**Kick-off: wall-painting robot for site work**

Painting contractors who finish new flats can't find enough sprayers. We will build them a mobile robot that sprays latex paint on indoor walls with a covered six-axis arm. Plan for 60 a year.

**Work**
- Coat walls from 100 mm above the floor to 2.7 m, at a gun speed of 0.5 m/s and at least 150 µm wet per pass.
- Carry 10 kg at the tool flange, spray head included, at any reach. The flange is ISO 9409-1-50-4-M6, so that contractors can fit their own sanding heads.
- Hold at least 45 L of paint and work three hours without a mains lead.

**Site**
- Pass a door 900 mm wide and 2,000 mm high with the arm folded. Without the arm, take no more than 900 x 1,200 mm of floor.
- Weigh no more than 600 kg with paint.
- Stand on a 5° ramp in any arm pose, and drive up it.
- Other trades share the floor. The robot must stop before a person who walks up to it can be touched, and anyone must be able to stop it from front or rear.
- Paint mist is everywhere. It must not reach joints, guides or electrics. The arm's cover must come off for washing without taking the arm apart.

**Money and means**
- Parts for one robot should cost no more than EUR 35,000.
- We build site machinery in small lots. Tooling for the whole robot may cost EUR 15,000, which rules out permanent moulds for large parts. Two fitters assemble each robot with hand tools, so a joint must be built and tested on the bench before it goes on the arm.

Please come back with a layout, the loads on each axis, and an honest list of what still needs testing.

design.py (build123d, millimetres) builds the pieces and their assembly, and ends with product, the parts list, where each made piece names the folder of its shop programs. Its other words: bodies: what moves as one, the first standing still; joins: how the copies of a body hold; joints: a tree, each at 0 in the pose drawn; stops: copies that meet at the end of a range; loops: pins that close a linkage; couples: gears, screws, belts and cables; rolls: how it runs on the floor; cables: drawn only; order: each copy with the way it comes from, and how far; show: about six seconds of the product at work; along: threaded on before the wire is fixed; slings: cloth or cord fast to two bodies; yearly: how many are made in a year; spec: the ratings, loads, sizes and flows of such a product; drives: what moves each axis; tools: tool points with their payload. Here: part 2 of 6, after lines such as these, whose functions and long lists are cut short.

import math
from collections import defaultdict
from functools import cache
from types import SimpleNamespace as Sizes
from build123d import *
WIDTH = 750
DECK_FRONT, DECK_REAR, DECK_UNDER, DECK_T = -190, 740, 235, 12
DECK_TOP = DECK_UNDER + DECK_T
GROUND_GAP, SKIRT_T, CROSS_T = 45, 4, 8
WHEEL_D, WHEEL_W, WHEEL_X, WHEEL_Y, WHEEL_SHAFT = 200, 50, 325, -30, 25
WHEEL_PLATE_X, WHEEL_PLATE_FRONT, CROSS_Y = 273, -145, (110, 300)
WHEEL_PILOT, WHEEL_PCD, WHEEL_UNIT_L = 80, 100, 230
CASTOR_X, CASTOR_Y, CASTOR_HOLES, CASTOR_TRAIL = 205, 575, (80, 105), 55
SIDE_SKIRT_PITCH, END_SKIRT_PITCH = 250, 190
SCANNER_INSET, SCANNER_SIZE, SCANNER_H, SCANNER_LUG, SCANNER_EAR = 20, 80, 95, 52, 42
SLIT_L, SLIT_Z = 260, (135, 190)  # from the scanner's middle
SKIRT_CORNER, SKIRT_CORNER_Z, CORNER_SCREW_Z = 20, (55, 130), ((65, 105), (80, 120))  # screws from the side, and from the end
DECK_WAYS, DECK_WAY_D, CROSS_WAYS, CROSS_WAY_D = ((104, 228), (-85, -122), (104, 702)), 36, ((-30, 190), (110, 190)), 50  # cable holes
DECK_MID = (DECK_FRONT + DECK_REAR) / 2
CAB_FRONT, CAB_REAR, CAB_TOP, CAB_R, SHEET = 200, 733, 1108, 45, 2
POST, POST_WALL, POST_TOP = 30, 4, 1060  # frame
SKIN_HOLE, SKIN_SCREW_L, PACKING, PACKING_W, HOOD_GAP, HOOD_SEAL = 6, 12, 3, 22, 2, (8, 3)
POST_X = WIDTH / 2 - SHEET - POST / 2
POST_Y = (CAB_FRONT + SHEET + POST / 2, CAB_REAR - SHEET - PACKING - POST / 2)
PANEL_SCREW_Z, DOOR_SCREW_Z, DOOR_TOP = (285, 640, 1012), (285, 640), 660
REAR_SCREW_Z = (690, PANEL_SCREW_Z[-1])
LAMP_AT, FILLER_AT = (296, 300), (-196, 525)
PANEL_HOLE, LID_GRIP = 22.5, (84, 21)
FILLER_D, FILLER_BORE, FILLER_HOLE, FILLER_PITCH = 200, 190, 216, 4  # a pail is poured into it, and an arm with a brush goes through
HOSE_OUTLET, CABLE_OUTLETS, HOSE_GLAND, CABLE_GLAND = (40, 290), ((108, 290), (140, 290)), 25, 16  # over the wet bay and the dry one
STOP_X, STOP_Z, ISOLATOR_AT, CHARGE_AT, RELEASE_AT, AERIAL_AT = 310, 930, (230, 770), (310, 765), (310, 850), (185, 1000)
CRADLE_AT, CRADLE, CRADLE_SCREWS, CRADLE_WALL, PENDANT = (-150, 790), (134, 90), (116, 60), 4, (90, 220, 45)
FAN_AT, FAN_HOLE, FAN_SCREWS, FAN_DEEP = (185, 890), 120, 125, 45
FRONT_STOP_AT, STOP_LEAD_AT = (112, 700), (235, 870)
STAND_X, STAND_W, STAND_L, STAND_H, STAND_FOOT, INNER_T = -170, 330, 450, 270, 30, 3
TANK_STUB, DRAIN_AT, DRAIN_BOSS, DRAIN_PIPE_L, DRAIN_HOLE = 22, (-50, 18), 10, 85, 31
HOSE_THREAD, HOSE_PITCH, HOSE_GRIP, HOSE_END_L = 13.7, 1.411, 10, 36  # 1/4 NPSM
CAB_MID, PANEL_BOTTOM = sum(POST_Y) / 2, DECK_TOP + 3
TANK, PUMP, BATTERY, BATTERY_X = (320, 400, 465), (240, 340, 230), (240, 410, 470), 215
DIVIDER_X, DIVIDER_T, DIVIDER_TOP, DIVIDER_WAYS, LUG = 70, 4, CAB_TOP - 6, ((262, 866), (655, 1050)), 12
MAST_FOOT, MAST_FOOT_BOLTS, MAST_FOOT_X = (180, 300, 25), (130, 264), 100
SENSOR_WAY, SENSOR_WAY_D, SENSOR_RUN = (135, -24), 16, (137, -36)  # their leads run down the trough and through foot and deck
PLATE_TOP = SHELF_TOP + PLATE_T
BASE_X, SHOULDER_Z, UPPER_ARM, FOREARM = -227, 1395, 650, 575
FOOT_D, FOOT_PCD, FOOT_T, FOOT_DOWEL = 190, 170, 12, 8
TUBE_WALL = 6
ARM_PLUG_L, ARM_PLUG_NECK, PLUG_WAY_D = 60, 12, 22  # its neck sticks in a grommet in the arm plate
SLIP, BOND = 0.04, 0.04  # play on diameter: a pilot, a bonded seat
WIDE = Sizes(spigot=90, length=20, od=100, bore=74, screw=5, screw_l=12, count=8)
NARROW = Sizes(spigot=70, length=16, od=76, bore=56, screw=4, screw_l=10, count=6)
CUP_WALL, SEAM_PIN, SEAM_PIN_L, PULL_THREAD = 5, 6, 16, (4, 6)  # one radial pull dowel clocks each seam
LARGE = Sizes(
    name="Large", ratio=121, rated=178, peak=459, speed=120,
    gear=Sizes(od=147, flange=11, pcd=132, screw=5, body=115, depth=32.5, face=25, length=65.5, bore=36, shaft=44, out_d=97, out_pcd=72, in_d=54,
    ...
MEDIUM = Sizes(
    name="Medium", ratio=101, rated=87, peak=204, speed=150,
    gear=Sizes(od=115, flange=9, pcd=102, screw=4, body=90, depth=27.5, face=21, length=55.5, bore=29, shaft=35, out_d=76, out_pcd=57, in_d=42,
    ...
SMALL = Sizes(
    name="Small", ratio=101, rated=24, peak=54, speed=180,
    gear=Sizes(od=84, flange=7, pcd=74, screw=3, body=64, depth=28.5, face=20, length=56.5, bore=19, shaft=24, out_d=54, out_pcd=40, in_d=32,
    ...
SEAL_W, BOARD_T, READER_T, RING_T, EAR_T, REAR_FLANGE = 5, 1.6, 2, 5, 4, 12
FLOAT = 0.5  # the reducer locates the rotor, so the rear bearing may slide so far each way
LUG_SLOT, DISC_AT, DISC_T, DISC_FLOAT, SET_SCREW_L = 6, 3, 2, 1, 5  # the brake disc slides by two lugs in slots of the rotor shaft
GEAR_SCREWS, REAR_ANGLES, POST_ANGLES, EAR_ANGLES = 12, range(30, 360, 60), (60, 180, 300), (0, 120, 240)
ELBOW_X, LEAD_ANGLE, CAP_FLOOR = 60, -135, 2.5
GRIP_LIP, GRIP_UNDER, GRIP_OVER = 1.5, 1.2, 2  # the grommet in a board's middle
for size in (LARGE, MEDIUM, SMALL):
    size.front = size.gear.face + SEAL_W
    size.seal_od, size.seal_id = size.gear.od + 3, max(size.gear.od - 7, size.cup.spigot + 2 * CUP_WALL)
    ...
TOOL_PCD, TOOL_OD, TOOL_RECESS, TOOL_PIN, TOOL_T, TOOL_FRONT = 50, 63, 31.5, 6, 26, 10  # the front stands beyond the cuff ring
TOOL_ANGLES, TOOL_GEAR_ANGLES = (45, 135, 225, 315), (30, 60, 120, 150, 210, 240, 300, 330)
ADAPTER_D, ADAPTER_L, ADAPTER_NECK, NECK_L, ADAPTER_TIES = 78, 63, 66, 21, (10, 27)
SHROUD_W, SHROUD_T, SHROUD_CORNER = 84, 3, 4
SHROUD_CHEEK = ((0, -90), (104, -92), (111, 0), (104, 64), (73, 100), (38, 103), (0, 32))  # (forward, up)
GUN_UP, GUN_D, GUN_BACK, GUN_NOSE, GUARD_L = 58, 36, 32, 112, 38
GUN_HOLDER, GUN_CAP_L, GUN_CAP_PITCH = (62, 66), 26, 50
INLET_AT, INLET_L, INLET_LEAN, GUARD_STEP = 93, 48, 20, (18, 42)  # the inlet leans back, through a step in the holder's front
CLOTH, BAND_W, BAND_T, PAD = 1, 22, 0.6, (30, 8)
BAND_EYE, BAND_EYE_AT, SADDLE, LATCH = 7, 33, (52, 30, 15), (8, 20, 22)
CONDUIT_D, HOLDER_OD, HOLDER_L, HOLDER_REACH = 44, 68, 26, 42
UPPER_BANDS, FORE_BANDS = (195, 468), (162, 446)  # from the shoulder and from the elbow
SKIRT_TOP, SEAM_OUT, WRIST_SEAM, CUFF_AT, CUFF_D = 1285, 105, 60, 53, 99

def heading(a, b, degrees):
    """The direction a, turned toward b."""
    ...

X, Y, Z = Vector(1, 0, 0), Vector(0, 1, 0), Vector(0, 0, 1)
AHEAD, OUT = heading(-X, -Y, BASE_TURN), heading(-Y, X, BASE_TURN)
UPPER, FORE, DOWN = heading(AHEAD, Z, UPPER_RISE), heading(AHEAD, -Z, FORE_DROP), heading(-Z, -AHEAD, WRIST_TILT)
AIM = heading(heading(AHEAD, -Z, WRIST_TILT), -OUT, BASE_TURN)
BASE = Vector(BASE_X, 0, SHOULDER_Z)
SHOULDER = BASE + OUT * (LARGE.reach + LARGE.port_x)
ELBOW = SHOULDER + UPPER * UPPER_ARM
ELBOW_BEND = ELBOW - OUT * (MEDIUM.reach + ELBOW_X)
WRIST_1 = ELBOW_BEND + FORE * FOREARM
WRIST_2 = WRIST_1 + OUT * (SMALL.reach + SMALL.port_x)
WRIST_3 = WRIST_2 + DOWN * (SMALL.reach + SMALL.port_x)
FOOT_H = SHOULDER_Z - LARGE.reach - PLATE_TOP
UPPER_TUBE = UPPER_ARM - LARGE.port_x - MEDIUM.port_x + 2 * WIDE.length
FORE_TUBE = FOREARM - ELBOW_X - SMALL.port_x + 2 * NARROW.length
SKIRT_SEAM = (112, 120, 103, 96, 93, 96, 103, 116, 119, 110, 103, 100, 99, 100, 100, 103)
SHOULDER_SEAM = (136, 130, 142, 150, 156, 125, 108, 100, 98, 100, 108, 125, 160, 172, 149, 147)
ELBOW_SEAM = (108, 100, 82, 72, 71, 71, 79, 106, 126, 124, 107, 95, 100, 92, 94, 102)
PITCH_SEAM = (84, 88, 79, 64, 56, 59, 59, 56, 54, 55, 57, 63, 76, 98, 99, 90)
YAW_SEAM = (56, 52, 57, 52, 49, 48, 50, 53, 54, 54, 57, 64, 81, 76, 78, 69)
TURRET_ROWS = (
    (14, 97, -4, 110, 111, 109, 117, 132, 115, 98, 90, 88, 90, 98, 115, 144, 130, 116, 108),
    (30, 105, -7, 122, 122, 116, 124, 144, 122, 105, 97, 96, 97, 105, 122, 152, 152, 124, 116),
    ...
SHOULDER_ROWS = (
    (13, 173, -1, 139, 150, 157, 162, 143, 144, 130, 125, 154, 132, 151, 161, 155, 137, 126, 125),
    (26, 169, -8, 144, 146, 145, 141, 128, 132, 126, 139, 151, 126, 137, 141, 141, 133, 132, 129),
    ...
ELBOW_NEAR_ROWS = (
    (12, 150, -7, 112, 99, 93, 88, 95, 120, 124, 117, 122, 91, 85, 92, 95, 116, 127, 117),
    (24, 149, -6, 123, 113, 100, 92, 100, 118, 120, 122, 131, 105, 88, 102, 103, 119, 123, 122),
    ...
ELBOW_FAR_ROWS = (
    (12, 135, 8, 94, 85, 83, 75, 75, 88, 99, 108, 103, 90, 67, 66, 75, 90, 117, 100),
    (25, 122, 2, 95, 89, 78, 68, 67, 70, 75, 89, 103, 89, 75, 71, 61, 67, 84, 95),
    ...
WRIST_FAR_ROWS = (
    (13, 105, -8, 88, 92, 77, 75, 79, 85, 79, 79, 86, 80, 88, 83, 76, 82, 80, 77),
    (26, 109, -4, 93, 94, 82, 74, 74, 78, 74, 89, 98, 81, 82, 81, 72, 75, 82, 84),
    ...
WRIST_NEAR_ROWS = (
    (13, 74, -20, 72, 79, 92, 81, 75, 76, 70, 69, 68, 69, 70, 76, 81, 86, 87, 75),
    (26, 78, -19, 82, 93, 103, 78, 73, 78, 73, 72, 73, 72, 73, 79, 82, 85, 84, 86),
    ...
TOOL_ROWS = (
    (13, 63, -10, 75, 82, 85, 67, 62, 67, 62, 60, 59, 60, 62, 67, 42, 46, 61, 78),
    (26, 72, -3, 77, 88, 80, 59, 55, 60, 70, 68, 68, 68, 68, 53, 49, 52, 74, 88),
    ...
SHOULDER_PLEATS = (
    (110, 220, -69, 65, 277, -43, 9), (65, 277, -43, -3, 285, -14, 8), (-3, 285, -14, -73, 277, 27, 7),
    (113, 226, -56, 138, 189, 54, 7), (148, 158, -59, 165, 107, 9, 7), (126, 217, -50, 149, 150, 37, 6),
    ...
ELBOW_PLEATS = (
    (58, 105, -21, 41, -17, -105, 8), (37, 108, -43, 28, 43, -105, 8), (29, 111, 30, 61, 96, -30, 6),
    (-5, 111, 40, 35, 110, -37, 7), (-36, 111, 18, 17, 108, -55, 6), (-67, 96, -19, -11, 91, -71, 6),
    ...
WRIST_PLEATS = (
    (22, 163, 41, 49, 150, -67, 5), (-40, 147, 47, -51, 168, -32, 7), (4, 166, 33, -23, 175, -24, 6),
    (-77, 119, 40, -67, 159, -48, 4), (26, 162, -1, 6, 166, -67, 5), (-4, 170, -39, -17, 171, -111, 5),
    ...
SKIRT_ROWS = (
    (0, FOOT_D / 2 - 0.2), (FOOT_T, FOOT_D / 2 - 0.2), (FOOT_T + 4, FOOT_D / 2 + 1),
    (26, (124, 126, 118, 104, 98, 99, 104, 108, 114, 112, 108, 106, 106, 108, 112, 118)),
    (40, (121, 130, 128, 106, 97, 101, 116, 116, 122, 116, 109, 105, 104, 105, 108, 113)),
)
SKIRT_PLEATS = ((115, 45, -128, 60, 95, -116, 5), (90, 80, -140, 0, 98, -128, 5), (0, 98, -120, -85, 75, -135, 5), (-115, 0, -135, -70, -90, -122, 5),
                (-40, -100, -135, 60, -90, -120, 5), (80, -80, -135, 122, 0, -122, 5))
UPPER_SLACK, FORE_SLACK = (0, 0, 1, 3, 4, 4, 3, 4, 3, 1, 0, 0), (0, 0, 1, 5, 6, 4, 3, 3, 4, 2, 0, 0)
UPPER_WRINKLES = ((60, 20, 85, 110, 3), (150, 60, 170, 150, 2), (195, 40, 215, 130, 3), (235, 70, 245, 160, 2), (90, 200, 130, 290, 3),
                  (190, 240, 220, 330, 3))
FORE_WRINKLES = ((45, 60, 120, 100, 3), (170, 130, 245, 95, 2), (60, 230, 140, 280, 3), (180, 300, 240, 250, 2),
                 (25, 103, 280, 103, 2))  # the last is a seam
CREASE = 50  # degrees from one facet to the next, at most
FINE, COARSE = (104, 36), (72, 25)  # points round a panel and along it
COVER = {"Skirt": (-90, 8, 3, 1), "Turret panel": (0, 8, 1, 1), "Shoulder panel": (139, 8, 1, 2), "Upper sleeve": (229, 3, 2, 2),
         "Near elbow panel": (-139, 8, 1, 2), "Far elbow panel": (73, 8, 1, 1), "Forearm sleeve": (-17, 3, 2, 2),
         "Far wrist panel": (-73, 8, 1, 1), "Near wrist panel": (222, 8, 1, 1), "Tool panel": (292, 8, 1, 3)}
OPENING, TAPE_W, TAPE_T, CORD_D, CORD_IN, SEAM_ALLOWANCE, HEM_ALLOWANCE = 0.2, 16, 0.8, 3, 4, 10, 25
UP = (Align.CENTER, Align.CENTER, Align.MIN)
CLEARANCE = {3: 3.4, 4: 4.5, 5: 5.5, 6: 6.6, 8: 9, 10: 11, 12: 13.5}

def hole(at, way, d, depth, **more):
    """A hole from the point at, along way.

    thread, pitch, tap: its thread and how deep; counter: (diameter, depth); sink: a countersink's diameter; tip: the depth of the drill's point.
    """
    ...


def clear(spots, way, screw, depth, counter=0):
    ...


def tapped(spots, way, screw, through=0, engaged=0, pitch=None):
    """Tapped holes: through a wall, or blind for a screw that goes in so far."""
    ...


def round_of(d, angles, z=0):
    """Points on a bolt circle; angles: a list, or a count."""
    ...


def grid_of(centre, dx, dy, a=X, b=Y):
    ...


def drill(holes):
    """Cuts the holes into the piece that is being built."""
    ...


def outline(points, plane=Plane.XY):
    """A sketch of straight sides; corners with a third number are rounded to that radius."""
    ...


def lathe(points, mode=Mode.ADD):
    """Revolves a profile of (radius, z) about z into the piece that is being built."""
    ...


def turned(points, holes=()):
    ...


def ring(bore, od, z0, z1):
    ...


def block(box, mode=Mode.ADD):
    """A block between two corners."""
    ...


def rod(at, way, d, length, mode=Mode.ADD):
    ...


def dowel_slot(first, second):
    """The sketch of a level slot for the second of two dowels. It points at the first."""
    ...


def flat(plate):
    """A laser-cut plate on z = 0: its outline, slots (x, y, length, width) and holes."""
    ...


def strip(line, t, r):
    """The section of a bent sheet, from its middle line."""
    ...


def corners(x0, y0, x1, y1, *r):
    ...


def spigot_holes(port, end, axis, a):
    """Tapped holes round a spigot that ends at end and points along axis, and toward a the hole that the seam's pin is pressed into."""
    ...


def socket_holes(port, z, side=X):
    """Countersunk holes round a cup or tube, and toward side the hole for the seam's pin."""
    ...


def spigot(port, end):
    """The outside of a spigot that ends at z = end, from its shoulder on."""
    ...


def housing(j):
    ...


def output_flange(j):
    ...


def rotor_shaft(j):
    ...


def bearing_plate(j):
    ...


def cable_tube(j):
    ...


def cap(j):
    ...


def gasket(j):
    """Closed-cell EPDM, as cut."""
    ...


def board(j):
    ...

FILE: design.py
# Frameless torque motor
def stator(j):
    m = j.motor
    with BuildPart() as stack:
        lathe(ring(m.gap_d, m.od, j.stack_z - m.stack, j.stack_z))
        with Locations((0, 0, j.stack_z - m.stack / 2)), PolarLocations(m.gap_d / 2, m.slots):
            Box(2.4, 1.2, m.stack, mode=Mode.SUBTRACT)  # slot mouths
    return stack.part


def windings(j):
    m = j.motor
    tall, outer, inner = (m.length - m.stack) / 2, m.od / 2 - m.rim, m.gap_d / 2 + 1.3
    with BuildPart() as coils:
        for root, tip in ((j.stack_z, j.stack_z + tall), (j.stack_z - m.stack, j.stack_z - m.stack - tall)):
            lathe([(inner, root), (outer, root), (outer, tip, 0.3 * tall), (inner, tip, 0.3 * tall)])
            with Locations((0, 0, tip)), PolarLocations((outer + inner) / 2, m.slots):
                Box(outer - inner + 2, 1, tall * 1.5, mode=Mode.SUBTRACT)  # between the coils
    return coils.part


def rotor(j):
    m = j.motor
    with BuildPart() as magnets:
        lathe(ring(m.bore, m.gap_d - 1.2, j.rotor_z - m.stack - 4, j.rotor_z))
        with Locations((0, 0, j.stack_z - m.stack / 2)), PolarLocations(m.gap_d / 2 - 0.6, m.poles):
            Box(4, 0.5, m.stack + 4, mode=Mode.SUBTRACT)  # between the magnets
    return magnets.part


# Spring-applied ring brake
def ear_holes(j):
    return clear(round_of(2 * j.post_r, EAR_ANGLES, j.plate_z - EAR_T), Z, 3, EAR_T)


def brake(j):
    z, r, bore = j.plate_z, j.brake.od / 2, j.bearing.od / 2 - 2
    with BuildPart() as body:
        lathe([(bore, z - FLOAT), (bore + 2.5, z - FLOAT), (bore + 2.5, z), (r, z), (r, z - j.brake.t, 0.8), (j.hub_d / 2 + 1, z - j.brake.t),
               (j.hub_d / 2 + 1, z - 5.3), (r - 2, z - 5.3), (r - 2, z - 2.7), (bore, z - 2.7)])
        with BuildSketch(Plane.XY.offset(z - EAR_T)):
            with PolarLocations((j.post_r + r + 2) / 2, len(EAR_ANGLES)):
                SlotCenterToCenter(j.post_r - r - 2, 7)
            Circle(r - 1, mode=Mode.SUBTRACT)
        extrude(amount=EAR_T)
        drill(ear_holes(j))
    return body.part


def brake_disc(j):
    with BuildPart() as disc:
        with BuildSketch(Plane.XY.offset(j.plate_z - DISC_AT)):
            Circle(j.brake.od / 2 - 2.5)
            Circle(j.hub_d / 2 + 0.15, mode=Mode.SUBTRACT)
            Rectangle(j.hub_d + 4, LUG_SLOT - 0.06)  # lugs
            Circle(j.shaft_bore / 2 - 0.5, mode=Mode.SUBTRACT)
        extrude(amount=-DISC_T)
    return disc.part


# Magnetic encoders: two rings on hubs with set screws, and a reader for each under the board
def motor_ring_threads(j):
    return [hole(at, Vector(-at.X, -at.Y, 0).normalized(), 3, 6.5) for at in round_of(j.hub_d + 12, (90, 270), j.ring_z + RING_T / 2)]


def output_ring_threads(j):
    """A key reaches its screw through a slot of the rotor shaft."""
    r = (j.shaft_bore - 1.5) / 2
    return [hole((r, 0, j.ring_z + RING_T / 2), -X, 3, r - j.tube_od / 2 + 0.5)]


def motor_ring(j):
    return turned(ring(j.hub_d + SLIP, j.hub_d + 12, j.ring_z, j.ring_z + RING_T), motor_ring_threads(j))


def output_ring(j):
    return turned(ring(j.tube_od + SLIP, j.shaft_bore - 1.5, j.ring_z, j.ring_z + RING_T), output_ring_threads(j))


def make_encoder_reader():
    with BuildPart() as reader:
        Box(7, 12, READER_T, align=UP)
    return reader.part


def lip_seal(j):
    z, inner, outer = j.gear.face, j.seal_id / 2, j.seal_od / 2
    return turned([(outer, z, 0.4), (outer, z + SEAL_W), (inner + 0.6, z + SEAL_W), (inner, z + 1.5), (inner + 1.2, z + 1), (inner + 1.6, z + 3.5),
                   (outer - 1.2, z + 3.5), (outer - 1.2, z)])


def seam_band(port):
    od = port.spigot + 2 * CUP_WALL
    return turned(ring(od * 0.979, od + 4, 0, port.length))  # its bore as bought, before it is stretched on


def bush(d, length, wall=1):
    return turned([(d / 2 - wall, 0), (d / 2 + 0.25, 0), (d / 2 + 0.25, length, 0.4), (d / 2 - wall, length)])


def cable_bush(j):
    """It grips the cable that comes by the port."""
    return bush(j.way_d, j.plate_t, (j.way_d - j.cables[0]) / 2)


def board_grommet(j):
    """It grips the twisting cable in the middle of the tube, clear of the board's edge. Drawn as stretched over it."""
    r, bore, top = j.board_hole / 2, j.cables[1] / 2, BOARD_T + GRIP_OVER
    return turned([(bore, -GRIP_UNDER, 0.5), (r + GRIP_LIP, -GRIP_UNDER, 0.4), (r + GRIP_LIP, 0), (r, 0), (r, BOARD_T), (r + GRIP_LIP, BOARD_T),
                   (r + GRIP_LIP, top, 0.8), (bore, top, 0.5)])


def lead_bush(j):
    return bush(j.lead_d, j.bearing.width + 1.5)


# ================================================================ foot, elbow and tubes
FOOT_PROFILE = [(WIDE.bore / 2, 0, 1), (FOOT_D / 2, 0, 0.5), (FOOT_D / 2, FOOT_T, 0.5), (WIDE.od / 2 + 14, FOOT_T), (WIDE.od / 2 + 4, FOOT_T + 10),
                *spigot(WIDE, FOOT_H), (WIDE.bore / 2, FOOT_H, 1)]
FOOT_ANGLES, DOWEL_ANGLES = (45, 135, 225, 315), (0, 180)
FOOT_BOLT_HOLES = clear(round_of(FOOT_PCD, FOOT_ANGLES, FOOT_T), -Z, 8, FOOT_T)
FOOT_DOWELS = round_of(FOOT_PCD, DOWEL_ANGLES)
FOOT_HOLES = [*FOOT_BOLT_HOLES, hole(FOOT_DOWELS[0] + Z * FOOT_T, -Z, FOOT_DOWEL + 0.02, FOOT_T, ream=True)]
FOOT_RADIAL_HOLES = spigot_holes(WIDE, Z * FOOT_H, Z, X)
ELBOW_R = ELBOW_X - NARROW.length
# Both pins lie on the outside of the bend, where press and puller reach them
ELBOW_HOLES = spigot_holes(NARROW, X * ELBOW_X, X, -Z) + spigot_holes(NARROW, Z * ELBOW_X, Z, -X)


def make_arm_foot():
    with BuildPart() as foot:
        lathe(FOOT_PROFILE)
        drill(FOOT_HOLES + FOOT_RADIAL_HOLES)
        extrude(dowel_slot(*FOOT_DOWELS), FOOT_T, mode=Mode.SUBTRACT)
    return foot.part


def make_arm_plug():
    """Plug and socket, locked together."""
    half = [(4.5, 0), (9.1, 0, 1), (9.1, ARM_PLUG_NECK), (13, ARM_PLUG_NECK, 1), (13, 24), (14, 24)]
    return turned([*half, *((r, ARM_PLUG_L - z, *edge) for r, z, *edge in half[::-1])])


def elbow_bend(d, bore=0):
    """A quarter bend from the leg along x to the leg along z."""
    with BuildPart() as bend:
        with BuildSketch(Plane.XY.offset(ELBOW_R)):
            Circle(d / 2)
            if bore:
                Circle(bore / 2, mode=Mode.SUBTRACT)
        revolve(axis=Axis((ELBOW_R, 0, ELBOW_R), -Y), revolution_arc=90)
    return bend.part


def make_elbow():
    leg = turned([(NARROW.bore / 2, ELBOW_R), *spigot(NARROW, ELBOW_X)[1:], (NARROW.bore / 2, ELBOW_X)])
    with BuildPart() as piece:
        add(elbow_bend(NARROW.od, NARROW.bore))
        with Locations(Plane.XY, Plane.YZ):
            add(leg)
        drill(ELBOW_HOLES)
    return piece.part


def tube_profile(port, length):
    seat, deep = port.spigot / 2, port.length + 1
    r = seat + CUP_WALL
    return [(seat, 0, 0.8), (r, 0, 0.4), (r, length, 0.4), (seat, length, 0.8), (seat, length - deep), (r - TUBE_WALL, length - deep),
            (r - TUBE_WALL, deep), (seat, deep)]


def tube_holes(port, length):
    """The forearm's first pin faces away from the elbow's joint."""
    return socket_holes(port, port.length / 2, X if port is WIDE else -X) + socket_holes(port, length - port.length / 2)


def make_upper_tube():
    return turned(tube_profile(WIDE, UPPER_TUBE), tube_holes(WIDE, UPPER_TUBE))


def make_forearm_tube():
    return turned(tube_profile(NARROW, FORE_TUBE), tube_holes(NARROW, FORE_TUBE))


def make_large_housing():
    return housing(LARGE)


def make_medium_housing():
    return housing(MEDIUM)


def make_small_housing():
    return housing(SMALL)


def make_large_output_flange():
    return output_flange(LARGE)


def make_medium_output_flange():
    return output_flange(MEDIUM)


def make_small_output_flange():
    return output_flange(SMALL)


def make_large_rotor_shaft():
    return rotor_shaft(LARGE)


def make_medium_rotor_shaft():
    return rotor_shaft(MEDIUM)


def make_small_rotor_shaft():
    return rotor_shaft(SMALL)


def make_large_bearing_plate():
    return bearing_plate(LARGE)


def make_medium_bearing_plate():
    return bearing_plate(MEDIUM)


def make_small_bearing_plate():
    return bearing_plate(SMALL)


def make_large_cable_tube():
    return cable_tube(LARGE)


def make_medium_cable_tube():
    return cable_tube(MEDIUM)


def make_small_cable_tube():
    return cable_tube(SMALL)


def make_large_cap():
    return cap(LARGE)


def make_medium_cap():
    return cap(MEDIUM)


def make_small_cap():
    return cap(SMALL)


def make_large_gasket():
    return gasket(LARGE)


def make_medium_gasket():
    return gasket(MEDIUM)


def make_small_gasket():
    return gasket(SMALL)


def make_large_board():
    return board(LARGE)


def make_medium_board():
    return board(MEDIUM)


def make_small_board():
    return board(SMALL)


# ================================================================ bands and conduit holders
HOLDER_SCREW = [hole((0, 0, HOLDER_REACH + HOLDER_OD / 2 + 7), -Z, CLEARANCE[5], HOLDER_REACH + HOLDER_OD / 2 + 7, screw=5,
                     counter=(10.5, HOLDER_REACH + HOLDER_OD / 2 + 2))]


def pad_thread(od):
    return [hole((od / 2 + CLOTH + PAD[1], 0, 0), -X, 5, 6.5)]


def band(od):
    """A worm-drive band with a tapped pad along +x."""
    r = od / 2 + CLOTH
    with BuildPart() as piece:
        block(((0, -PAD[0] / 2, -7), (r + PAD[1], PAD[0] / 2, 7)))
        block(((-r - 9, -9, -6), (0, 9, 6)))  # worm housing
        rod((-r - 5, -15, 0), Y, 8, 30)
        Cylinder(r + BAND_T, BAND_W)
        with Locations(*grid_of(X * math.sqrt((r + (BAND_EYE + BAND_T) / 2) ** 2 - BAND_EYE_AT ** 2), 2 * BAND_EYE_AT, 0, Y)):
            Cylinder(BAND_EYE / 2, BAND_W)
            Cylinder(BAND_EYE / 2 - BAND_T, BAND_W, mode=Mode.SUBTRACT)
        Cylinder(r - 0.15, BAND_W, mode=Mode.SUBTRACT)  # drawn into the cloth
        drill(pad_thread(od))
    return piece.part


def make_upper_band():
    return band(UPPER_OD)


def make_forearm_band():
    return band(FORE_OD)


def make_conduit_holder():
    """Stands on a band's pad at z = 0; the conduit runs along y."""
    with BuildPart() as piece:
        with BuildSketch(Plane.XZ):
            with Locations((0, HOLDER_REACH)):
                Circle(HOLDER_OD / 2)
            with Locations((0, 7)):
                RectangleRounded(PAD[0] + 10, 22, 2)
            with Locations((0, HOLDER_REACH)):
                Circle(CONDUIT_D / 2 + 2, mode=Mode.SUBTRACT)
        extrude(amount=HOLDER_L / 2, both=True)
        with BuildSketch(Plane.XY.offset(-4)):
            RectangleRounded(*SADDLE[:2], 3)
        extrude(amount=SADDLE[2])
        with Locations(Z * -PAD[1]):  # sits astride the pad
            Box(PAD[0] + 0.6, SADDLE[1], PAD[1], align=UP, mode=Mode.SUBTRACT)
        with Locations(*grid_of(Z * HOLDER_REACH, HOLDER_OD - 2, 0)):
            Box(*LATCH)
        with BuildSketch(Plane.XZ):
            with Locations((0, HOLDER_REACH + HOLDER_OD / 2)):
                RectangleRounded(24, 14, 3)
        extrude(amount=8, both=True)
        drill(HOLDER_SCREW)
    return piece.part


def make_conduit_end():
    """Its barb catches in the conduit's last groove."""
    r, z = CONDUIT_D / 2, HOLDER_L / 2
    return turned([(r + 0.3, -z), (r + 1.85, -z, 0.5), (r + 1.85, z), (r + 7, z), (r + 7, z + 16, 3), (r - 5, z + 16, 1), (r - 5, z + 12),
                   (r + 0.3, z + 12), (r + 0.3, z + 8), (r - 0.8, z + 8), (r - 0.8, z + 7), (r + 0.3, z + 4)])


def make_cuff_ring():
    """Bonded on the last housing; the sleeve is drawn tight behind its rim."""
    r, z = SMALL.head / 2 + 0.15, CUFF_AT + SMALL.port_z
    return turned([(r, SMALL.front - 8, 0.4), (CUFF_D / 2, SMALL.front - 8), (CUFF_D / 2, z), (CUFF_D / 2 + 2, z), (CUFF_D / 2 + 2, z + 5, 1),
                   (r - 3, z + 5), (r - 3, SMALL.front), (r, SMALL.front)])


# ================================================================ spray head: x up, z along the spray
ADAPTER_PROFILE = [(11.5, -4, 0.5), ((TOOL_RECESS - SLIP) / 2, -4, 0.5), ((TOOL_RECESS - SLIP) / 2, 0), (ADAPTER_D / 2, 0, 1),
                   (ADAPTER_D / 2, ADAPTER_L - NECK_L, 3), (ADAPTER_NECK / 2, ADAPTER_L - NECK_L), (ADAPTER_NECK / 2, ADAPTER_L, 1),
                   (17, ADAPTER_L, 0.5), (17, 8), (11.5, 8)]
GUN_ANGLES = (0, 90, 180, 270)
ADAPTER_BOLT_HOLES = clear(round_of(TOOL_PCD, TOOL_ANGLES, ADAPTER_L), -Z, 6, ADAPTER_L, counter=ADAPTER_L - 41)
ADAPTER_HOLES = [*ADAPTER_BOLT_HOLES, *tapped(round_of(TOOL_PCD, GUN_ANGLES, ADAPTER_L), -Z, 5, engaged=10),
                 hole((TOOL_PCD / 2, 0, 0), Z, TOOL_PIN + 0.02, 8, blind=True, ream=True)]
SHROUD = Sizes(t=SHROUD_T, r=1.5 * SHROUD_T, holes=clear(round_of(TOOL_PCD, GUN_ANGLES, SHROUD_T), -Z, 5, SHROUD_T))
SHROUD_EDGE = [(up, ahead, SHROUD_CORNER) for ahead, up in SHROUD_CHEEK[1:-1]]
SHROUD_FAR_CHEEK = Sizes(t=SHROUD_T, outline=[SHROUD_CHEEK[0][::-1], *SHROUD_EDGE, SHROUD_CHEEK[-1][::-1]], holes=[])
GUN_HOLDER_BOX = ((-32, -GUN_HOLDER[1] / 2, SHROUD_T), (GUN_UP - 0.5, GUN_HOLDER[1] / 2, GUN_HOLDER[0]))
GUN_CAP_BOX = ((GUN_UP + 0.5, -GUN_HOLDER[1] / 2, GUN_HOLDER[0] - GUN_CAP_L), (GUN_UP + GUN_D / 2 + 7, GUN_HOLDER[1] / 2, GUN_HOLDER[0]))
GUN_STEP = (32, GUN_BACK)  # the holder's back is cut away above this height, up to the gun
INLET_WAY = heading(-X, -Z, INLET_LEAN)
GUN_INLET = Z * INLET_AT + INLET_WAY * INLET_L
GUN_HOLDER_BOLT_HOLES = clear(round_of(TOOL_PCD, GUN_ANGLES, GUN_HOLDER[0]), -Z, 5, GUN_HOLDER[0] - SHROUD_T, counter=GUN_HOLDER[0] - 30)
GUN_CAP_SPOTS = lambda x: grid_of((x, 0, GUN_HOLDER[0] - GUN_CAP_L / 2), GUN_CAP_PITCH, 0, Y)
GUN_HOLDER_HOLES = [*GUN_HOLDER_BOLT_HOLES, hole((0, 0, GUN_HOLDER[0]), -Z, 32, GUN_HOLDER[0] - SHROUD_T),
                    *tapped(GUN_CAP_SPOTS(GUN_UP - 0.5), -X, 5, engaged=10)]
GUN_CAP_HOLES = clear(GUN_CAP_SPOTS(GUN_CAP_BOX[1][0]), -X, 5, GUN_D / 2 + 6.5, counter=5.5)


def make_tool_adapter():
    return turned(ADAPTER_PROFILE, ADAPTER_HOLES)


def make_gun_shroud():
    """The back and the near cheek, in one bend."""
    y, root = (SHROUD_W - SHROUD_T) / 2, SHROUD.t + SHROUD.r
    side = [(SHROUD_CHEEK[0][1], 0), (SHROUD_CHEEK[0][1], root), *SHROUD_EDGE, (SHROUD_CHEEK[-1][1], root), (SHROUD_CHEEK[-1][1], 0)]
    with BuildPart() as piece:
        extrude(Plane.YZ * strip([(-y, 120), (-y, SHROUD_T / 2), (SHROUD_W / 2 - SHROUD_T, SHROUD_T / 2)], SHROUD_T, SHROUD.r), 120, both=True)
        extrude(outline(side, Plane.XZ), SHROUD_W, both=True, mode=Mode.INTERSECT)
        drill(SHROUD.holes)
    return piece.part


def make_shroud_cheek():
    return flat(SHROUD_FAR_CHEEK)


def make_gun_holder():
    with BuildPart() as piece:
        block(GUN_HOLDER_BOX)
        block(((GUN_STEP[0], -SHROUD_W, 0), (GUN_UP, SHROUD_W, GUN_STEP[1])), Mode.SUBTRACT)
        block(((-GUN_UP, -SHROUD_W, GUARD_STEP[1]), (GUARD_STEP[0], SHROUD_W, GUN_HOLDER[0])), Mode.SUBTRACT)
        rod((GUN_UP, 0, 0), Z, GUN_D, GUN_NOSE, Mode.SUBTRACT)
        drill(GUN_HOLDER_HOLES)
    return piece.part


def make_gun_cap():
    with BuildPart() as piece:
        block(GUN_CAP_BOX)
        rod((GUN_UP, 0, 0), Z, GUN_D, GUN_NOSE, Mode.SUBTRACT)
        drill(GUN_CAP_HOLES)
    return piece.part


def make_spray_gun():
    """Automatic airless gun: solenoid, valve body, 1/4 NPSM inlet below and a 7/8-14 nose"""
    with BuildPart() as gun:
        lathe([(0, GUN_BACK), (GUN_D / 2, GUN_BACK, 1.5), (GUN_D / 2, GUN_NOSE - 14, 2), (11.1, GUN_NOSE - 14), (11.1, GUN_NOSE, 1), (0, GUN_NOSE)])
        rod(GUN_INLET, -INLET_WAY, HOSE_THREAD, INLET_L - GUN_D / 4)
        rod(GUN_INLET, -INLET_WAY, 5, INLET_L, Mode.SUBTRACT)
        rod((0, 0, 78), Z, 6, GUN_NOSE, Mode.SUBTRACT)
    return gun.part


def make_tip_guard():
    """Guard with its reversible carbide tip."""
    with BuildPart() as guard:
        lathe([(11.1, GUN_NOSE - 11), (15, GUN_NOSE - 11, 1), (15, GUN_NOSE + 16, 2), (0.6, GUN_NOSE + 16), (0.6, GUN_NOSE), (11.1, GUN_NOSE)])
        for side in (-1, 1):
            extrude(outline([(side * 8, GUN_NOSE + 14), (side * 14, GUN_NOSE + 8), (side * 27, GUN_NOSE + GUARD_L - 3),
                             (side * 21, GUN_NOSE + GUARD_L)], Plane.XZ), 8, both=True)
        rod((0, 13, GUN_NOSE + 7), Y, 8, 14)
        block(((-11, 25, GUN_NOSE + 3), (11, 33, GUN_NOSE + 11)))
    return guard.part


# ================================================================ sleeve
def eased(values, at, closed=False):
    """A smooth curve through evenly spaced values, read at a fractional index."""
    count = len(values)
    i = math.floor(at) if closed else min(int(at), count - 2)
    t = at - i
    if closed:
        a, b, c, d = (values[(i + k) % count] for k in (-1, 0, 1, 2))
    else:
        a, b, c, d = [values[0] * 2 - values[1], *values, values[-1] * 2 - values[-2]][i:i + 4]
    return b + ((c - a) + (a * 2 - b * 5 + c * 4 - d) * t + ((b - c) * 3 + d - a) * t * t) * (t / 2)


def rim(plane, radii, way):
    """The point of a section that lies in the direction way from its centre."""
    turn = math.atan2(way.dot(plane.y_dir), way.dot(plane.x_dir)) / math.tau
    return plane.origin + way * (eased(radii, turn * len(radii), closed=True) if isinstance(radii, tuple) else radii)


def pleat_height(point, normal, pleats):
    """How far the pleats lift the cloth at a point: each is steep on one side and falls away on the other."""
    lift = 0
    for start, way, length, height in pleats:
        off = point - start
        along = off.dot(way) / length
        if -0.25 < along < 1.25 and abs(off.dot(normal)) < 35:
            aside = off.dot(normal.cross(way))
            lift = max(lift, height * math.sin((along + 0.25) / 1.5 * math.pi) * math.exp(-(aside / (5 if aside < 0 else 14)) ** 2))
    return lift


def cloth(name, frame, sections, pleats, around, count):
    """Rows of points on the inside and the outside of a panel, in its own frame, from its opening on. sections: (plane, radii, direction of 0 degrees)."""
    lines = [[rim(plane, radii, heading(first, frame.y_dir, COVER[name][0] + 360 * j / around)) for plane, radii, first in sections]
             for j in range(around)]
    steps = [i * (len(sections) - 1) / (count - 1) for i in range(count)]
    ups = [eased([first for *_, first in sections], step).cross(frame.y_dir).normalized() for step in steps]
    pleats = [(a, (b - a).normalized(), (b - a).length, height) for a, b, height in pleats]

    def facing(grid, i, j):
        """The cloth's normal at a point, and the way outward within its section."""
        side = grid[i][(j + 1) % around] - grid[i][j - 1]
        ahead = sum(((b - a).normalized() for a, b in ((grid[max(i - 1, 0)][j], grid[i][j]), (grid[i][j], grid[min(i + 1, count - 1)][j])) if a != b),
                    Vector())
        return side.cross(ahead).normalized(), side.cross(ups[i]).normalized()

    def pleated(i, j):
        normal, way = facing(plain, i, j)
        fade = min(1, max(0, min((plain[i][j] - plain[end][j]).length for end in (0, -1)) - 8) / 18)
        return plain[i][j] + way * (fade * pleat_height(plain[i][j], normal, pleats) / max(normal.dot(way), 0.7))

    def softened(i, j):
        """The cloth takes no sharp crease."""
        point = inner[i][j]
        for a, b in ((inner[i - 1][j], inner[i + 1][j]), (inner[i][j - 1], inner[i][(j + 1) % around])) if 0 < i < count - 1 else ():
            if (inner[i][j] - a).get_angle(b - inner[i][j]) > CREASE:
                point += ((a + b) / 2 - inner[i][j]) * 0.4
        return point

    def outside(i, j):
        """The hems stay flat, and no cloth lies beyond them."""
        normal, way = facing(inner, i, j)
        if i in (0, count - 1):
            flares = normal.dot(ups[i] if i == 0 else -ups[i]) < 0
            return inner[i][j] + way * (CLOTH / max(normal.dot(way), 0.62 if flares else 0.85))
        point = inner[i][j] + normal * CLOTH
        for hem, inward in ((inner[0][0], ups[0]), (inner[-1][0], -ups[-1])):
            point += inward * max(0, 0.03 - (point - hem).dot(inward))
        return point

    plain = [[eased(line, step) for line in lines] for step in steps]
    inner = [[pleated(i, j) for j in range(around)] for i in range(count)]
    for _ in range(6):
        inner = [[softened(i, j) for j in range(around)] for i in range(count)]
    outer = [[outside(i, j) for j in range(around)] for i in range(count)]
    own = lambda p: Vector(*((p - frame.origin).dot(way) for way in (frame.x_dir, frame.y_dir, frame.z_dir)))
    return [[[own(p) for p in row] for row in grid] for grid in (inner, outer)]


def facets(grid, guide):
    """Triangles from each row to the next; each mesh is split along the diagonal that follows the folds of guide."""
    faces, around, count = [], len(grid[0]), len(grid)
    for i in range(count - 1):
        for j in range(around - 1):
            at = lambda rows, di, dj: rows[min(max(i + di, 0), count - 1)][min(max(j + dj, 0), around - 1)]
            normal = (at(guide, 1, 1) - at(guide, 0, 0)).cross(at(guide, 1, 0) - at(guide, 0, 1))
            kink = lambda *line: abs((at(guide, *line[0]) - at(guide, *line[1]) - at(guide, *line[2]) + at(guide, *line[3])).dot(normal))
            mesh = [at(grid, *corner) for corner in ((0, 0), (0, 1), (1, 1), (1, 0))]
            k = int(kink((-1, -1), (0, 0), (1, 1), (2, 2)) > kink((-1, 2), (0, 1), (1, 0), (2, -1)))
            faces += [Face(Wire.make_polygon([mesh[k], mesh[k + 2], mesh[other]])) for other in (k + 1, k - 1)]
    return faces


def opened(rows):
    """The rows from one edge of the opening round to the other."""
    edge = lambda row, side: row[0] + (row[side] - row[0]).normalized() * (OPENING / 2)
    return [[[edge(row, 1), *row[1:], edge(row, -1)] for row in grid] for grid in rows]


def on_cloth(inner, outer, along, lift):
    """The point that lies so far along a line of the cloth's outside, and so far over it."""
    k = 0
    while along > (step := (outer[k + 1] - outer[k]).length):
        k, along = k + 1, along - step
    low, high = (line[k] + (line[k + 1] - line[k]) * (along / step) for line in (inner, outer))
    return high + (high - low).normalized() * lift


def draped(inner, outer):
    """Cloth between its inside and its outside."""
    edges = [list(zip(low[k], high[k])) for low, high in ((inner, outer), (list(zip(*inner)), list(zip(*outer)))) for k in (0, -1)]
    return Part([Solid(Shell([*facets(outer, inner), *facets(inner, inner), *(face for edge in edges for face in facets(edge, edge))]))])


def panel(name):
    """Pleated cloth, as it is sewn from its gores. It is drawn in small facets, without its seam allowances and hems"""
    return draped(*opened(cover_rows(name)))


def make_tape(name):
    """Hook-and-loop tape, drawn closed over a panel's opening."""
    first, last = COVER[name][2:]
    rows = list(zip(*cover_rows(name)))[first:-last]
    from_opening = lambda row, k: row if k >= 0 else [row[0], *row[:0:-1]]
    return draped(*([[on_cloth(from_opening(inner, k), from_opening(outer, k), abs(k) * TAPE_W / 4, lift) for k in range(-2, 3)]
                     for inner, outer in rows] for lift in (0, TAPE_T)))


def make_cord(name, way):
    """A draw cord round a panel's first end, or with way -1 its last. It is drawn in facets, without its bow and the hem that it runs in"""
    inner, outer = (list(zip(*grid[::way])) for grid in cover_rows(name))
    path = [on_cloth(a, b, CORD_IN, CORD_D / 2 - 0.2) for a, b in zip(inner, outer)]
    centre, rows = sum(path, Vector()) / len(path), []
    for before, at, after in zip([path[-1], *path], path, [*path[1:], path[0]]):
        up = (at - centre).cross(after - before).normalized()
        rows.append([at + heading(up, up.cross(after - before).normalized(), 60 * (k % 6)) * (CORD_D / 2) for k in range(7)])
    rows.append(rows[0])
    return Part([Solid(Shell(facets(rows, rows)))])


def pleats_at(centre, table):
    spot = lambda ahead, out, up: centre + AHEAD * ahead + OUT * out + Z * up
    return [(spot(*row[:3]), spot(*row[3:6]), row[6]) for row in table]


def seam_plane(centre):
    return Plane(centre + OUT * (SEAM_OUT - (centre - BASE).dot(OUT)), x_dir=Z, z_dir=OUT)


def cuff(centre, way, d):
    return Plane(centre, z_dir=way), d / 2


UPPER_OD, FORE_OD = WIDE.spigot + 2 * CUP_WALL, NARROW.spigot + 2 * CUP_WALL
UPPER_ENDS = (SHOULDER + UPPER * (UPPER_BANDS[0] - BAND_W / 2), SHOULDER + UPPER * (UPPER_BANDS[1] + BAND_W / 2))
FORE_ENDS = (ELBOW_BEND + FORE * (FORE_BANDS[0] - BAND_W / 2), ELBOW_BEND + FORE * (FORE_BANDS[1] + BAND_W / 2))
SKIRT_END = (Plane((BASE_X, 0, SKIRT_TOP), x_dir=AHEAD, z_dir=Z), SKIRT_SEAM)
SHOULDER_END, ELBOW_END, PITCH_END = (seam_plane(SHOULDER), SHOULDER_SEAM), (seam_plane(ELBOW), ELBOW_SEAM), (seam_plane(WRIST_1), PITCH_SEAM)
YAW_END = (Plane(WRIST_2 + DOWN * WRIST_SEAM, x_dir=OUT, z_dir=DOWN), YAW_SEAM)

# name: first end and the side on which the panel lies, last end and side, rows, pleats
BAGS = {
    "Turret panel": (SKIRT_END, Z, SHOULDER_END, -OUT, TURRET_ROWS, pleats_at(BASE, SHOULDER_PLEATS)),
    "Shoulder panel": (SHOULDER_END, OUT, cuff(UPPER_ENDS[0], UPPER, UPPER_OD), -UPPER, SHOULDER_ROWS, pleats_at(BASE, SHOULDER_PLEATS)),
    "Near elbow panel": (ELBOW_END, OUT, cuff(UPPER_ENDS[1], UPPER, UPPER_OD), UPPER, ELBOW_NEAR_ROWS, pleats_at(ELBOW, ELBOW_PLEATS)),
    "Far elbow panel": (ELBOW_END, -OUT, cuff(FORE_ENDS[0], FORE, FORE_OD), -FORE, ELBOW_FAR_ROWS, pleats_at(ELBOW, ELBOW_PLEATS)),
    "Far wrist panel": (PITCH_END, -OUT, cuff(FORE_ENDS[1], FORE, FORE_OD), FORE, WRIST_FAR_ROWS, pleats_at(WRIST_1, WRIST_PLEATS)),
    "Near wrist panel": (PITCH_END, OUT, YAW_END, -DOWN, WRIST_NEAR_ROWS, pleats_at(WRIST_1, WRIST_PLEATS)),
    "Tool panel": (YAW_END, DOWN, cuff(WRIST_3 + AIM * CUFF_AT, AIM, CUFF_D), -AIM, TOOL_ROWS, pleats_at(WRIST_1, WRIST_PLEATS)),
}
SKIRT_FRAME = Plane((BASE_X, 0, PLATE_TOP), x_dir=AHEAD, z_dir=Z)
UPPER_FRAME, FORE_FRAME = Plane(UPPER_ENDS[0], x_dir=OUT.cross(UPPER), z_dir=UPPER), Plane(FORE_ENDS[0], x_dir=OUT.cross(FORE), z_dir=FORE)


def bag_frame(name):
    """A panel's first end lies on z = 0 and its last on x = 0."""
    (first, _), up, (last, _), inward, *_ = BAGS[name]
    return Plane(first.origin - inward * (first.origin - last.origin).dot(inward), x_dir=inward, z_dir=up)


def bag_rows(name):
    first, up, last, inward, rows, pleats = BAGS[name]
    frame, sections = bag_frame(name), [(*first, inward)]
    for tilt, out, along, *radii in rows:
        way = heading(inward, up, tilt)
        sections.append((Plane(frame.origin + way * out + frame.y_dir * along, x_dir=way, z_dir=way.cross(frame.y_dir)), tuple(radii), way))
    return cloth(name, frame, [*sections, (*last, up)], pleats, *(FINE if SHOULDER_END in (first, last) else COARSE))


def skirt_rows():
    sections = [(SKIRT_FRAME.offset(height), radii, AHEAD) for height, radii in SKIRT_ROWS]
    return cloth("Skirt", SKIRT_FRAME, [*sections, (*SKIRT_END, AHEAD)], pleats_at(BASE, SKIRT_PLEATS), FINE[0], 11)


def sleeve_rows(name, frame, ends, od, slack, wrinkles):
    step = (ends[1] - ends[0]).length / (len(slack) - 1)
    spot = lambda along, turn: frame.origin + frame.z_dir * along + heading(frame.x_dir, frame.y_dir, turn) * (od / 2)
    sections = [(frame.offset(k * step), od / 2 + loose, frame.x_dir) for k, loose in enumerate(slack)]
    return cloth(name, frame, sections, [(spot(*row[:2]), spot(*row[2:4]), row[4]) for row in wrinkles], 48, 23)


SLEEVES = {"Upper sleeve": (UPPER_FRAME, UPPER_ENDS, UPPER_OD, UPPER_SLACK, UPPER_WRINKLES),
           "Forearm sleeve": (FORE_FRAME, FORE_ENDS, FORE_OD, FORE_SLACK, FORE_WRINKLES)}


@cache
def cover_rows(name):
    return bag_rows(name) if name in BAGS else sleeve_rows(name, *SLEEVES[name]) if name in SLEEVES else skirt_rows()


def make_skirt():
    return panel("Skirt")


def make_upper_sleeve():
    return panel("Upper sleeve")


def make_forearm_sleeve():
    return panel("Forearm sleeve")


def make_turret_panel():
    return panel("Turret panel")


def make_shoulder_panel():
    return panel("Shoulder panel")


def make_near_elbow_panel():
    return panel("Near elbow panel")


def make_far_elbow_panel():
    return panel("Far elbow panel")


def make_far_wrist_panel():
    return panel("Far wrist panel")


def make_near_wrist_panel():
    return panel("Near wrist panel")


def make_tool_panel():
    return panel("Tool panel")


# ================================================================ chassis
def on_top(spots, t):
    return [Vector(p[0], p[1], t) if isinstance(p, tuple) else Vector(p.X, p.Y, t) for p in spots]


def through(spots, d, t):
    return [hole(at, -Z, d, t) for at in on_top(spots, t)]


CASTORS = [(side * CASTOR_X, CASTOR_Y) for side in (-1, 1)]
DECK_HALF = Vector(WIDTH / 2, DECK_REAR - DECK_MID)
# Each hangs with its x toward the deck's middle
SCANNERS = [Plane((side * (DECK_HALF.X - SCANNER_INSET), DECK_MID + side * (DECK_HALF.Y - SCANNER_INSET), DECK_UNDER), x_dir=X * -side, z_dir=-Z)
            for side in (-1, 1)]
SCANNER_HOLES = clear([(SCANNER_LUG, 0, 5), (0, -SCANNER_LUG, 5)], -Z, 5, 5)
MAST_BOLTS = grid_of((MAST_FOOT_X, 0), *MAST_FOOT_BOLTS)
BATTERY_BOLTS, PUMP_BOLTS = grid_of((0, 0), BATTERY[0] - 100, BATTERY[1] + 2 * LUG), grid_of((0, 0), PUMP[0] - 30, PUMP[1] - 30)
STAND_BOLTS, TANK_BOLTS = grid_of((0, 0), STAND_W + STAND_FOOT + 6, STAND_L - 90), grid_of((0, 0), TANK[0] - 120, TANK[1] + 2 * LUG)
WET_BAY, DRY_BAY = Vector(STAND_X, CAB_MID, 0), Vector(BATTERY_X, CAB_MID, 0)
SIDE_SKIRT_SPOTS, END_SKIRT_SPOTS = [(k - 1.5) * SIDE_SKIRT_PITCH for k in range(4)], [(k - 1.5) * END_SKIRT_PITCH for k in range(4)]
EAR_IN, EAR_OUT = (DECK_HALF + Vector(1, 1) * (reach - SCANNER_INSET) for reach in (-SCANNER_EAR, SCANNER_EAR))
DECK_SIDE = [(DECK_HALF.X, -DECK_HALF.Y), (DECK_HALF.X, EAR_IN.Y), (EAR_OUT.X, EAR_IN.Y, 10), (EAR_OUT.X, EAR_OUT.Y, 10), (EAR_IN.X, EAR_OUT.Y, 10),
             (EAR_IN.X, DECK_HALF.Y)]
DECK = Sizes(t=DECK_T, outline=[(side * x, DECK_MID + side * y, *r) for side in (1, -1) for x, y, *r in DECK_SIDE], holes=[
    *through(DECK_WAYS, DECK_WAY_D, DECK_T), *through([SENSOR_WAY], SENSOR_WAY_D, DECK_T), *tapped(on_top(MAST_BOLTS, DECK_T), -Z, 10, DECK_T),
    *tapped(on_top([p for at in CASTORS for p in grid_of(at, *CASTOR_HOLES)], DECK_T), -Z, 10, DECK_T),
    *tapped(on_top([under.from_local_coords(h.at) for under in SCANNERS for h in SCANNER_HOLES], DECK_T), -Z, 5, DECK_T),
    *tapped(on_top([DRY_BAY + p for p in BATTERY_BOLTS] + [WET_BAY + p for p in PUMP_BOLTS], DECK_T), -Z, 8, DECK_T),
    *tapped(on_top([WET_BAY + p for p in STAND_BOLTS], DECK_T), -Z, 6, DECK_T),
    *(h for side in (-1, 1) for h in tapped([(side * WIDTH / 2, DECK_MID + y, DECK_T / 2) for y in SIDE_SKIRT_SPOTS], X * -side, 6, engaged=8)),
    *(h for side, y in ((-1, DECK_FRONT), (1, DECK_REAR)) for h in tapped([(x, y, DECK_T / 2) for x in END_SKIRT_SPOTS], Y * -side, 6, engaged=8))])
WHEEL_ANGLES = (45, 135, 225, 315)
WHEEL_PLATE_BOLT_HOLES = clear([p + Vector(WHEEL_Y, WHEEL_D / 2) for p in round_of(WHEEL_PCD, WHEEL_ANGLES, DECK_T)], -Z, 8, DECK_T)
WHEEL_PLATE = Sizes(t=DECK_T, outline=[(WHEEL_PLATE_FRONT, DECK_UNDER), (WHEEL_PLATE_FRONT, GROUND_GAP, 30), (CROSS_Y[1] + 25, GROUND_GAP, 10),
                                       (CROSS_Y[1] + 25, DECK_UNDER)],
                    holes=WHEEL_PLATE_BOLT_HOLES + through([(WHEEL_Y, WHEEL_D / 2)], WHEEL_PILOT + 0.6, DECK_T))
CROSS_PLATE = Sizes(t=CROSS_T, outline=corners(-WHEEL_PLATE_X, GROUND_GAP + 15, WHEEL_PLATE_X, DECK_UNDER),
                    holes=through(CROSS_WAYS, CROSS_WAY_D, CROSS_T))


def skirt(half, lap, spots, way, corner_screws):
    """half: of the deck's edge, which it overlaps by lap; way: the end at which it is slit for a scanner."""
    end, top, (sill, head) = half + lap, DECK_TOP + 2, SLIT_Z
    slit, notch = half - SCANNER_INSET - SLIT_L, half - SCANNER_INSET - SCANNER_EAR - 2
    edge = [(-end, GROUND_GAP, 3), (end, GROUND_GAP, 3), (end, sill, 3), (slit, sill, 10), (slit, head, 10), (notch, head, 3), (notch, top, 3),
            (-end, top, 3)]
    screws = [*((x, DECK_UNDER + DECK_T / 2) for x in spots), *((way * (half - SKIRT_CORNER / 2), z) for z in corner_screws)]
    return Sizes(t=SKIRT_T, outline=[(way * x, *rest) for x, *rest in edge][::way], holes=clear(on_top(screws, SKIRT_T), -Z, 6, SKIRT_T))


SIDE_SKIRT = skirt(DECK_HALF.Y, 0, SIDE_SKIRT_SPOTS, 1, CORNER_SCREW_Z[0])
END_SKIRT = skirt(DECK_HALF.X, SKIRT_T, END_SKIRT_SPOTS, -1, CORNER_SCREW_Z[1])
SKIRT_CORNER_L = SKIRT_CORNER_Z[1] - SKIRT_CORNER_Z[0]
SKIRT_CORNER_HOLES = [h for way, heights in zip((X, Y), CORNER_SCREW_Z)
                      for h in tapped([way * (SKIRT_CORNER / 2) + Z * (z - SKIRT_CORNER_Z[0]) for z in heights], -way, 6, engaged=8)]


def make_deck():
    return flat(DECK)


def make_wheel_plate():
    return flat(WHEEL_PLATE)


def make_cross_plate():
    return flat(CROSS_PLATE)


def make_side_skirt():
    return flat(SIDE_SKIRT)


def make_end_skirt():
    return flat(END_SKIRT)


def make_skirt_corner():
    """Ties the two skirts together under a scanner."""
    with BuildPart() as piece:
        Box(SKIRT_CORNER, SKIRT_CORNER, SKIRT_CORNER_L, align=UP)
        drill(SKIRT_CORNER_HOLES)
    return piece.part


# Servo gear unit and wheel: z runs outward from the wheel plate's inner face
HUB_Z = WHEEL_X - WHEEL_W / 2 - WHEEL_PLATE_X
WHEEL_UNIT_THREADS = [hole(at, -Z, 8, 10) for at in round_of(WHEEL_PCD, WHEEL_ANGLES)]
WHEEL_SHAFT_THREAD = [hole((0, 0, HUB_Z + WHEEL_W - 1), -Z, 8, 19)]


def make_wheel_unit():
    with BuildPart() as unit:
        with BuildSketch():
            RectangleRounded(90, 90, 6)
        extrude(amount=-10)
        lathe([(0, -100), (40, -100, 2), (40, DECK_T - 2, 0.5), (0, DECK_T - 2)])
        with BuildSketch(Plane.XY.offset(-100)):
            RectangleRounded(60, 60, 7)
        extrude(amount=100 - WHEEL_UNIT_L)
        rod((0, 0, -40), Z, 35.2, 60, Mode.SUBTRACT)
        drill(WHEEL_UNIT_THREADS)
    return unit.part


def make_wheel_shaft():
    with BuildPart() as shaft:
        lathe([(0, -39.8), (17.5, -39.8), (17.5, HUB_Z), (WHEEL_SHAFT / 2 - 0.01, HUB_Z), (WHEEL_SHAFT / 2 - 0.01, HUB_Z + WHEEL_W - 1, 1),
               (0, HUB_Z + WHEEL_W - 1)])
        block(((8, -4, HUB_Z + 4), (WHEEL_SHAFT / 2 + 3, 4, HUB_Z + 44)))  # key to DIN 6885
        drill(WHEEL_SHAFT_THREAD)
    return shaft.part


def make_drive_wheel():
    r, w = WHEEL_D / 2, WHEEL_W
    with BuildPart() as wheel:
        revolve(outline([(WHEEL_SHAFT / 2, 0), (28, 0), (32, 17), (r - 26, 17), (r - 22, 0), (r, 0, 6), (r, w, 6), (r - 22, w), (r - 26, w - 17),
                         (32, w - 17), (28, w), (WHEEL_SHAFT / 2, w)], Plane.XZ), Axis.Z)
        block(((8, -4.02, 0), (WHEEL_SHAFT / 2 + 3.3, 4.02, w)), Mode.SUBTRACT)
    return wheel.part


def make_end_washer():
    return turned(ring(9, 40, 0, 4))


CASTOR_PLATE_HOLES = clear(grid_of((0, 0, -5), *CASTOR_HOLES), Z, 10, 5)
CASTOR_AXLE = Vector(0, CASTOR_TRAIL, WHEEL_D / 2 - DECK_UNDER)


def make_castor_plate():
    with BuildPart() as plate:
        with BuildSketch():
            RectangleRounded(110, 140, 10)
        extrude(amount=-5)
        lathe([(0, -4), (31, -4), (39.5, -10.3), (7, -10.3), (7, -22.2), (10.6, -22.2), (7.2, -25.8), (0, -25.8)])  # upper race and king pin
        drill(CASTOR_PLATE_HOLES)
    return plate.part


def make_castor_fork():
    with BuildPart() as fork:
        extrude(Plane.XZ * strip([(-31.5, -160), (-31.5, -20), (31.5, -20), (31.5, -160)], 4, 6), 120, both=True)
        with BuildSketch(Plane.YZ):
            with Locations((CASTOR_AXLE.Y, CASTOR_AXLE.Z)):
                Circle(15.6)
            with Locations((0, -25)):
                Rectangle(86, 14)
            make_hull()
        extrude(amount=50, both=True, mode=Mode.INTERSECT)
        lathe([(0, -18), (43, -18), (39.5, -10.5), (0, -10.5)])  # lower race
        rod((0, 0, -23), Z, 14.2, 14, Mode.SUBTRACT)
        rod(CASTOR_AXLE - X * 40, X, 12, 80)
        for side in (-1, 1):  # bolt head and nut
            with BuildSketch(Plane(CASTOR_AXLE + X * (side * 33.5), z_dir=X * side)):
                RegularPolygon(9.6, 6, major_radius=False)
            extrude(amount=7.8)
    return fork.part


def make_castor_wheel():
    r, w = WHEEL_D / 2, WHEEL_W / 2
    side = [(6.1, 29.3), (13, 29.3), (13, 10), (66, 10), (66, w - 1.5), (76, w), (r, w, 8)]
    with BuildPart() as wheel:
        revolve(outline([*side, *((p[0], -p[1], *p[2:]) for p in side[::-1])], Plane.XZ), Axis.Z)
    return wheel.part


def make_scanner():
    with BuildPart() as scanner:
        with BuildSketch():
            for h in SCANNER_HOLES:
                SlotCenterPoint((h.at.X / 2, h.at.Y / 2), (h.at.X, h.at.Y), 16)
        extrude(amount=5)
        with BuildSketch():
            RectangleRounded(SCANNER_SIZE, SCANNER_SIZE, 10)
        extrude(amount=45)
        lathe([(0, 45), (30, 45), (36, 74), (36, SCANNER_H, 2), (0, SCANNER_H)])
        drill(SCANNER_HOLES)
    return scanner.part


def grommet(d, t, lip=4, wall=2):
    return turned([(d / 2 - wall, -1.5, 0.5), (d / 2 + 4, -1.5, 0.5), (d / 2 + 4, 0), (d / 2, 0), (d / 2, t), (d / 2 + lip, t),
                   (d / 2 + lip - 1, t + 1.5), (d / 2 - wall, t + 1.5, 0.5)])


def oval_grommet(length, width, t):
    with BuildPart() as piece:
        for z, thick, lip in ((-1.5, 1.5, 4), (0, t, 0), (t, 1.5, 0.7)):
            with BuildSketch(Plane.XY.offset(z)):
                SlotOverall(length + 2 * lip, width + 2 * lip)
                SlotOverall(length - 4, width - 4, mode=Mode.SUBTRACT)
            extrude(amount=thick)
    return piece.part


# ================================================================ cabinet
POST_L, RAIL_LENGTHS = POST_TOP - DECK_TOP, (POST_Y[1] - POST_Y[0] - POST, 2 * POST_X - POST)
POST_HOLE_Z = [z - DECK_TOP for z in sorted({*PANEL_SCREW_Z, *REAR_SCREW_Z})]
POST_HOLES = [h for way in (X, Y) for h in tapped([way * (POST / 2) + Z * z for z in POST_HOLE_Z], -way, 4, POST_WALL)]
PACKING_STRIP = Sizes(t=PACKING, outline=corners(-PACKING_W / 2, POST / 2, PACKING_W / 2, POST_L - POST, 2),
                      holes=through([(0, z) for z in POST_HOLE_Z], SKIN_HOLE, PACKING))
FRAME_W = WIDTH - 2 * SHEET
HOOD_W = FRAME_W - 2 * HOOD_GAP


def skin_holes(spots, way):
    return [hole(at, way, SKIN_HOLE, SHEET, screw=4) for at in spots]


# The hood's x is the robot's y, its y is up, and its z runs across from the left side.
HOOD_FRONT_SCREWS, HOOD_REAR_SCREWS = (skin_holes([(y, z, HOOD_W / 2 + x) for x in (-POST_X, POST_X) for z in heights], way)
                                       for y, heights, way in ((CAB_FRONT, PANEL_SCREW_Z, X), (CAB_REAR, REAR_SCREW_Z, -X)))
# All that is wired sits in hood or mast, which stay on; side panels and door are plain covers
REAR_STOPS = [(side * STOP_X, STOP_Z) for side in (-1, 1)]
DRAIN = WET_BAY + Vector(DRAIN_AT[0], -TANK[1] / 2 - DRAIN_BOSS, DECK_TOP + STAND_H + DRAIN_AT[1])
HOOD_TOP_HOLES = [(LAMP_AT, PANEL_HOLE), (FILLER_AT, FILLER_HOLE), (HOSE_OUTLET, HOSE_GLAND + 0.5), *((at, CABLE_GLAND + 0.5) for at in CABLE_OUTLETS)]
HOOD_FRONT_HOLES = [(STOP_LEAD_AT, CABLE_GLAND + 0.5), ((DRAIN.X, DRAIN.Z), DRAIN_HOLE)]
HOOD_REAR_HOLES = [*((at, PANEL_HOLE) for at in (*REAR_STOPS, RELEASE_AT, ISOLATOR_AT, CHARGE_AT, AERIAL_AT)), (FAN_AT, FAN_HOLE),
                   *(((at.X, at.Y), CLEARANCE[4]) for at in grid_of(FAN_AT, FAN_SCREWS, FAN_SCREWS) + grid_of(CRADLE_AT, *CRADLE_SCREWS))]
HOOD = Sizes(t=SHEET, r=CAB_R - SHEET, width=HOOD_W, line=[(CAB_FRONT + SHEET / 2, PANEL_BOTTOM), (CAB_FRONT + SHEET / 2, CAB_TOP - SHEET / 2),
                                                           (CAB_REAR - SHEET / 2, CAB_TOP - SHEET / 2), (CAB_REAR - SHEET / 2, DOOR_TOP + 2)],
             holes=[*HOOD_FRONT_SCREWS, *HOOD_REAR_SCREWS, *(hole((y, CAB_TOP, HOOD_W / 2 + x), -Y, d, SHEET) for (x, y), d in HOOD_TOP_HOLES),
                    *(hole((CAB_FRONT, z, HOOD_W / 2 + x), X, d, SHEET) for (x, z), d in HOOD_FRONT_HOLES),
                    *(hole((CAB_REAR, z, HOOD_W / 2 + x), -X, d, SHEET) for (x, z), d in HOOD_REAR_HOLES)])
VENTS = [(x, 360 + 22 * k, 110, 7) for x in (-75, 75) for k in range(9)]
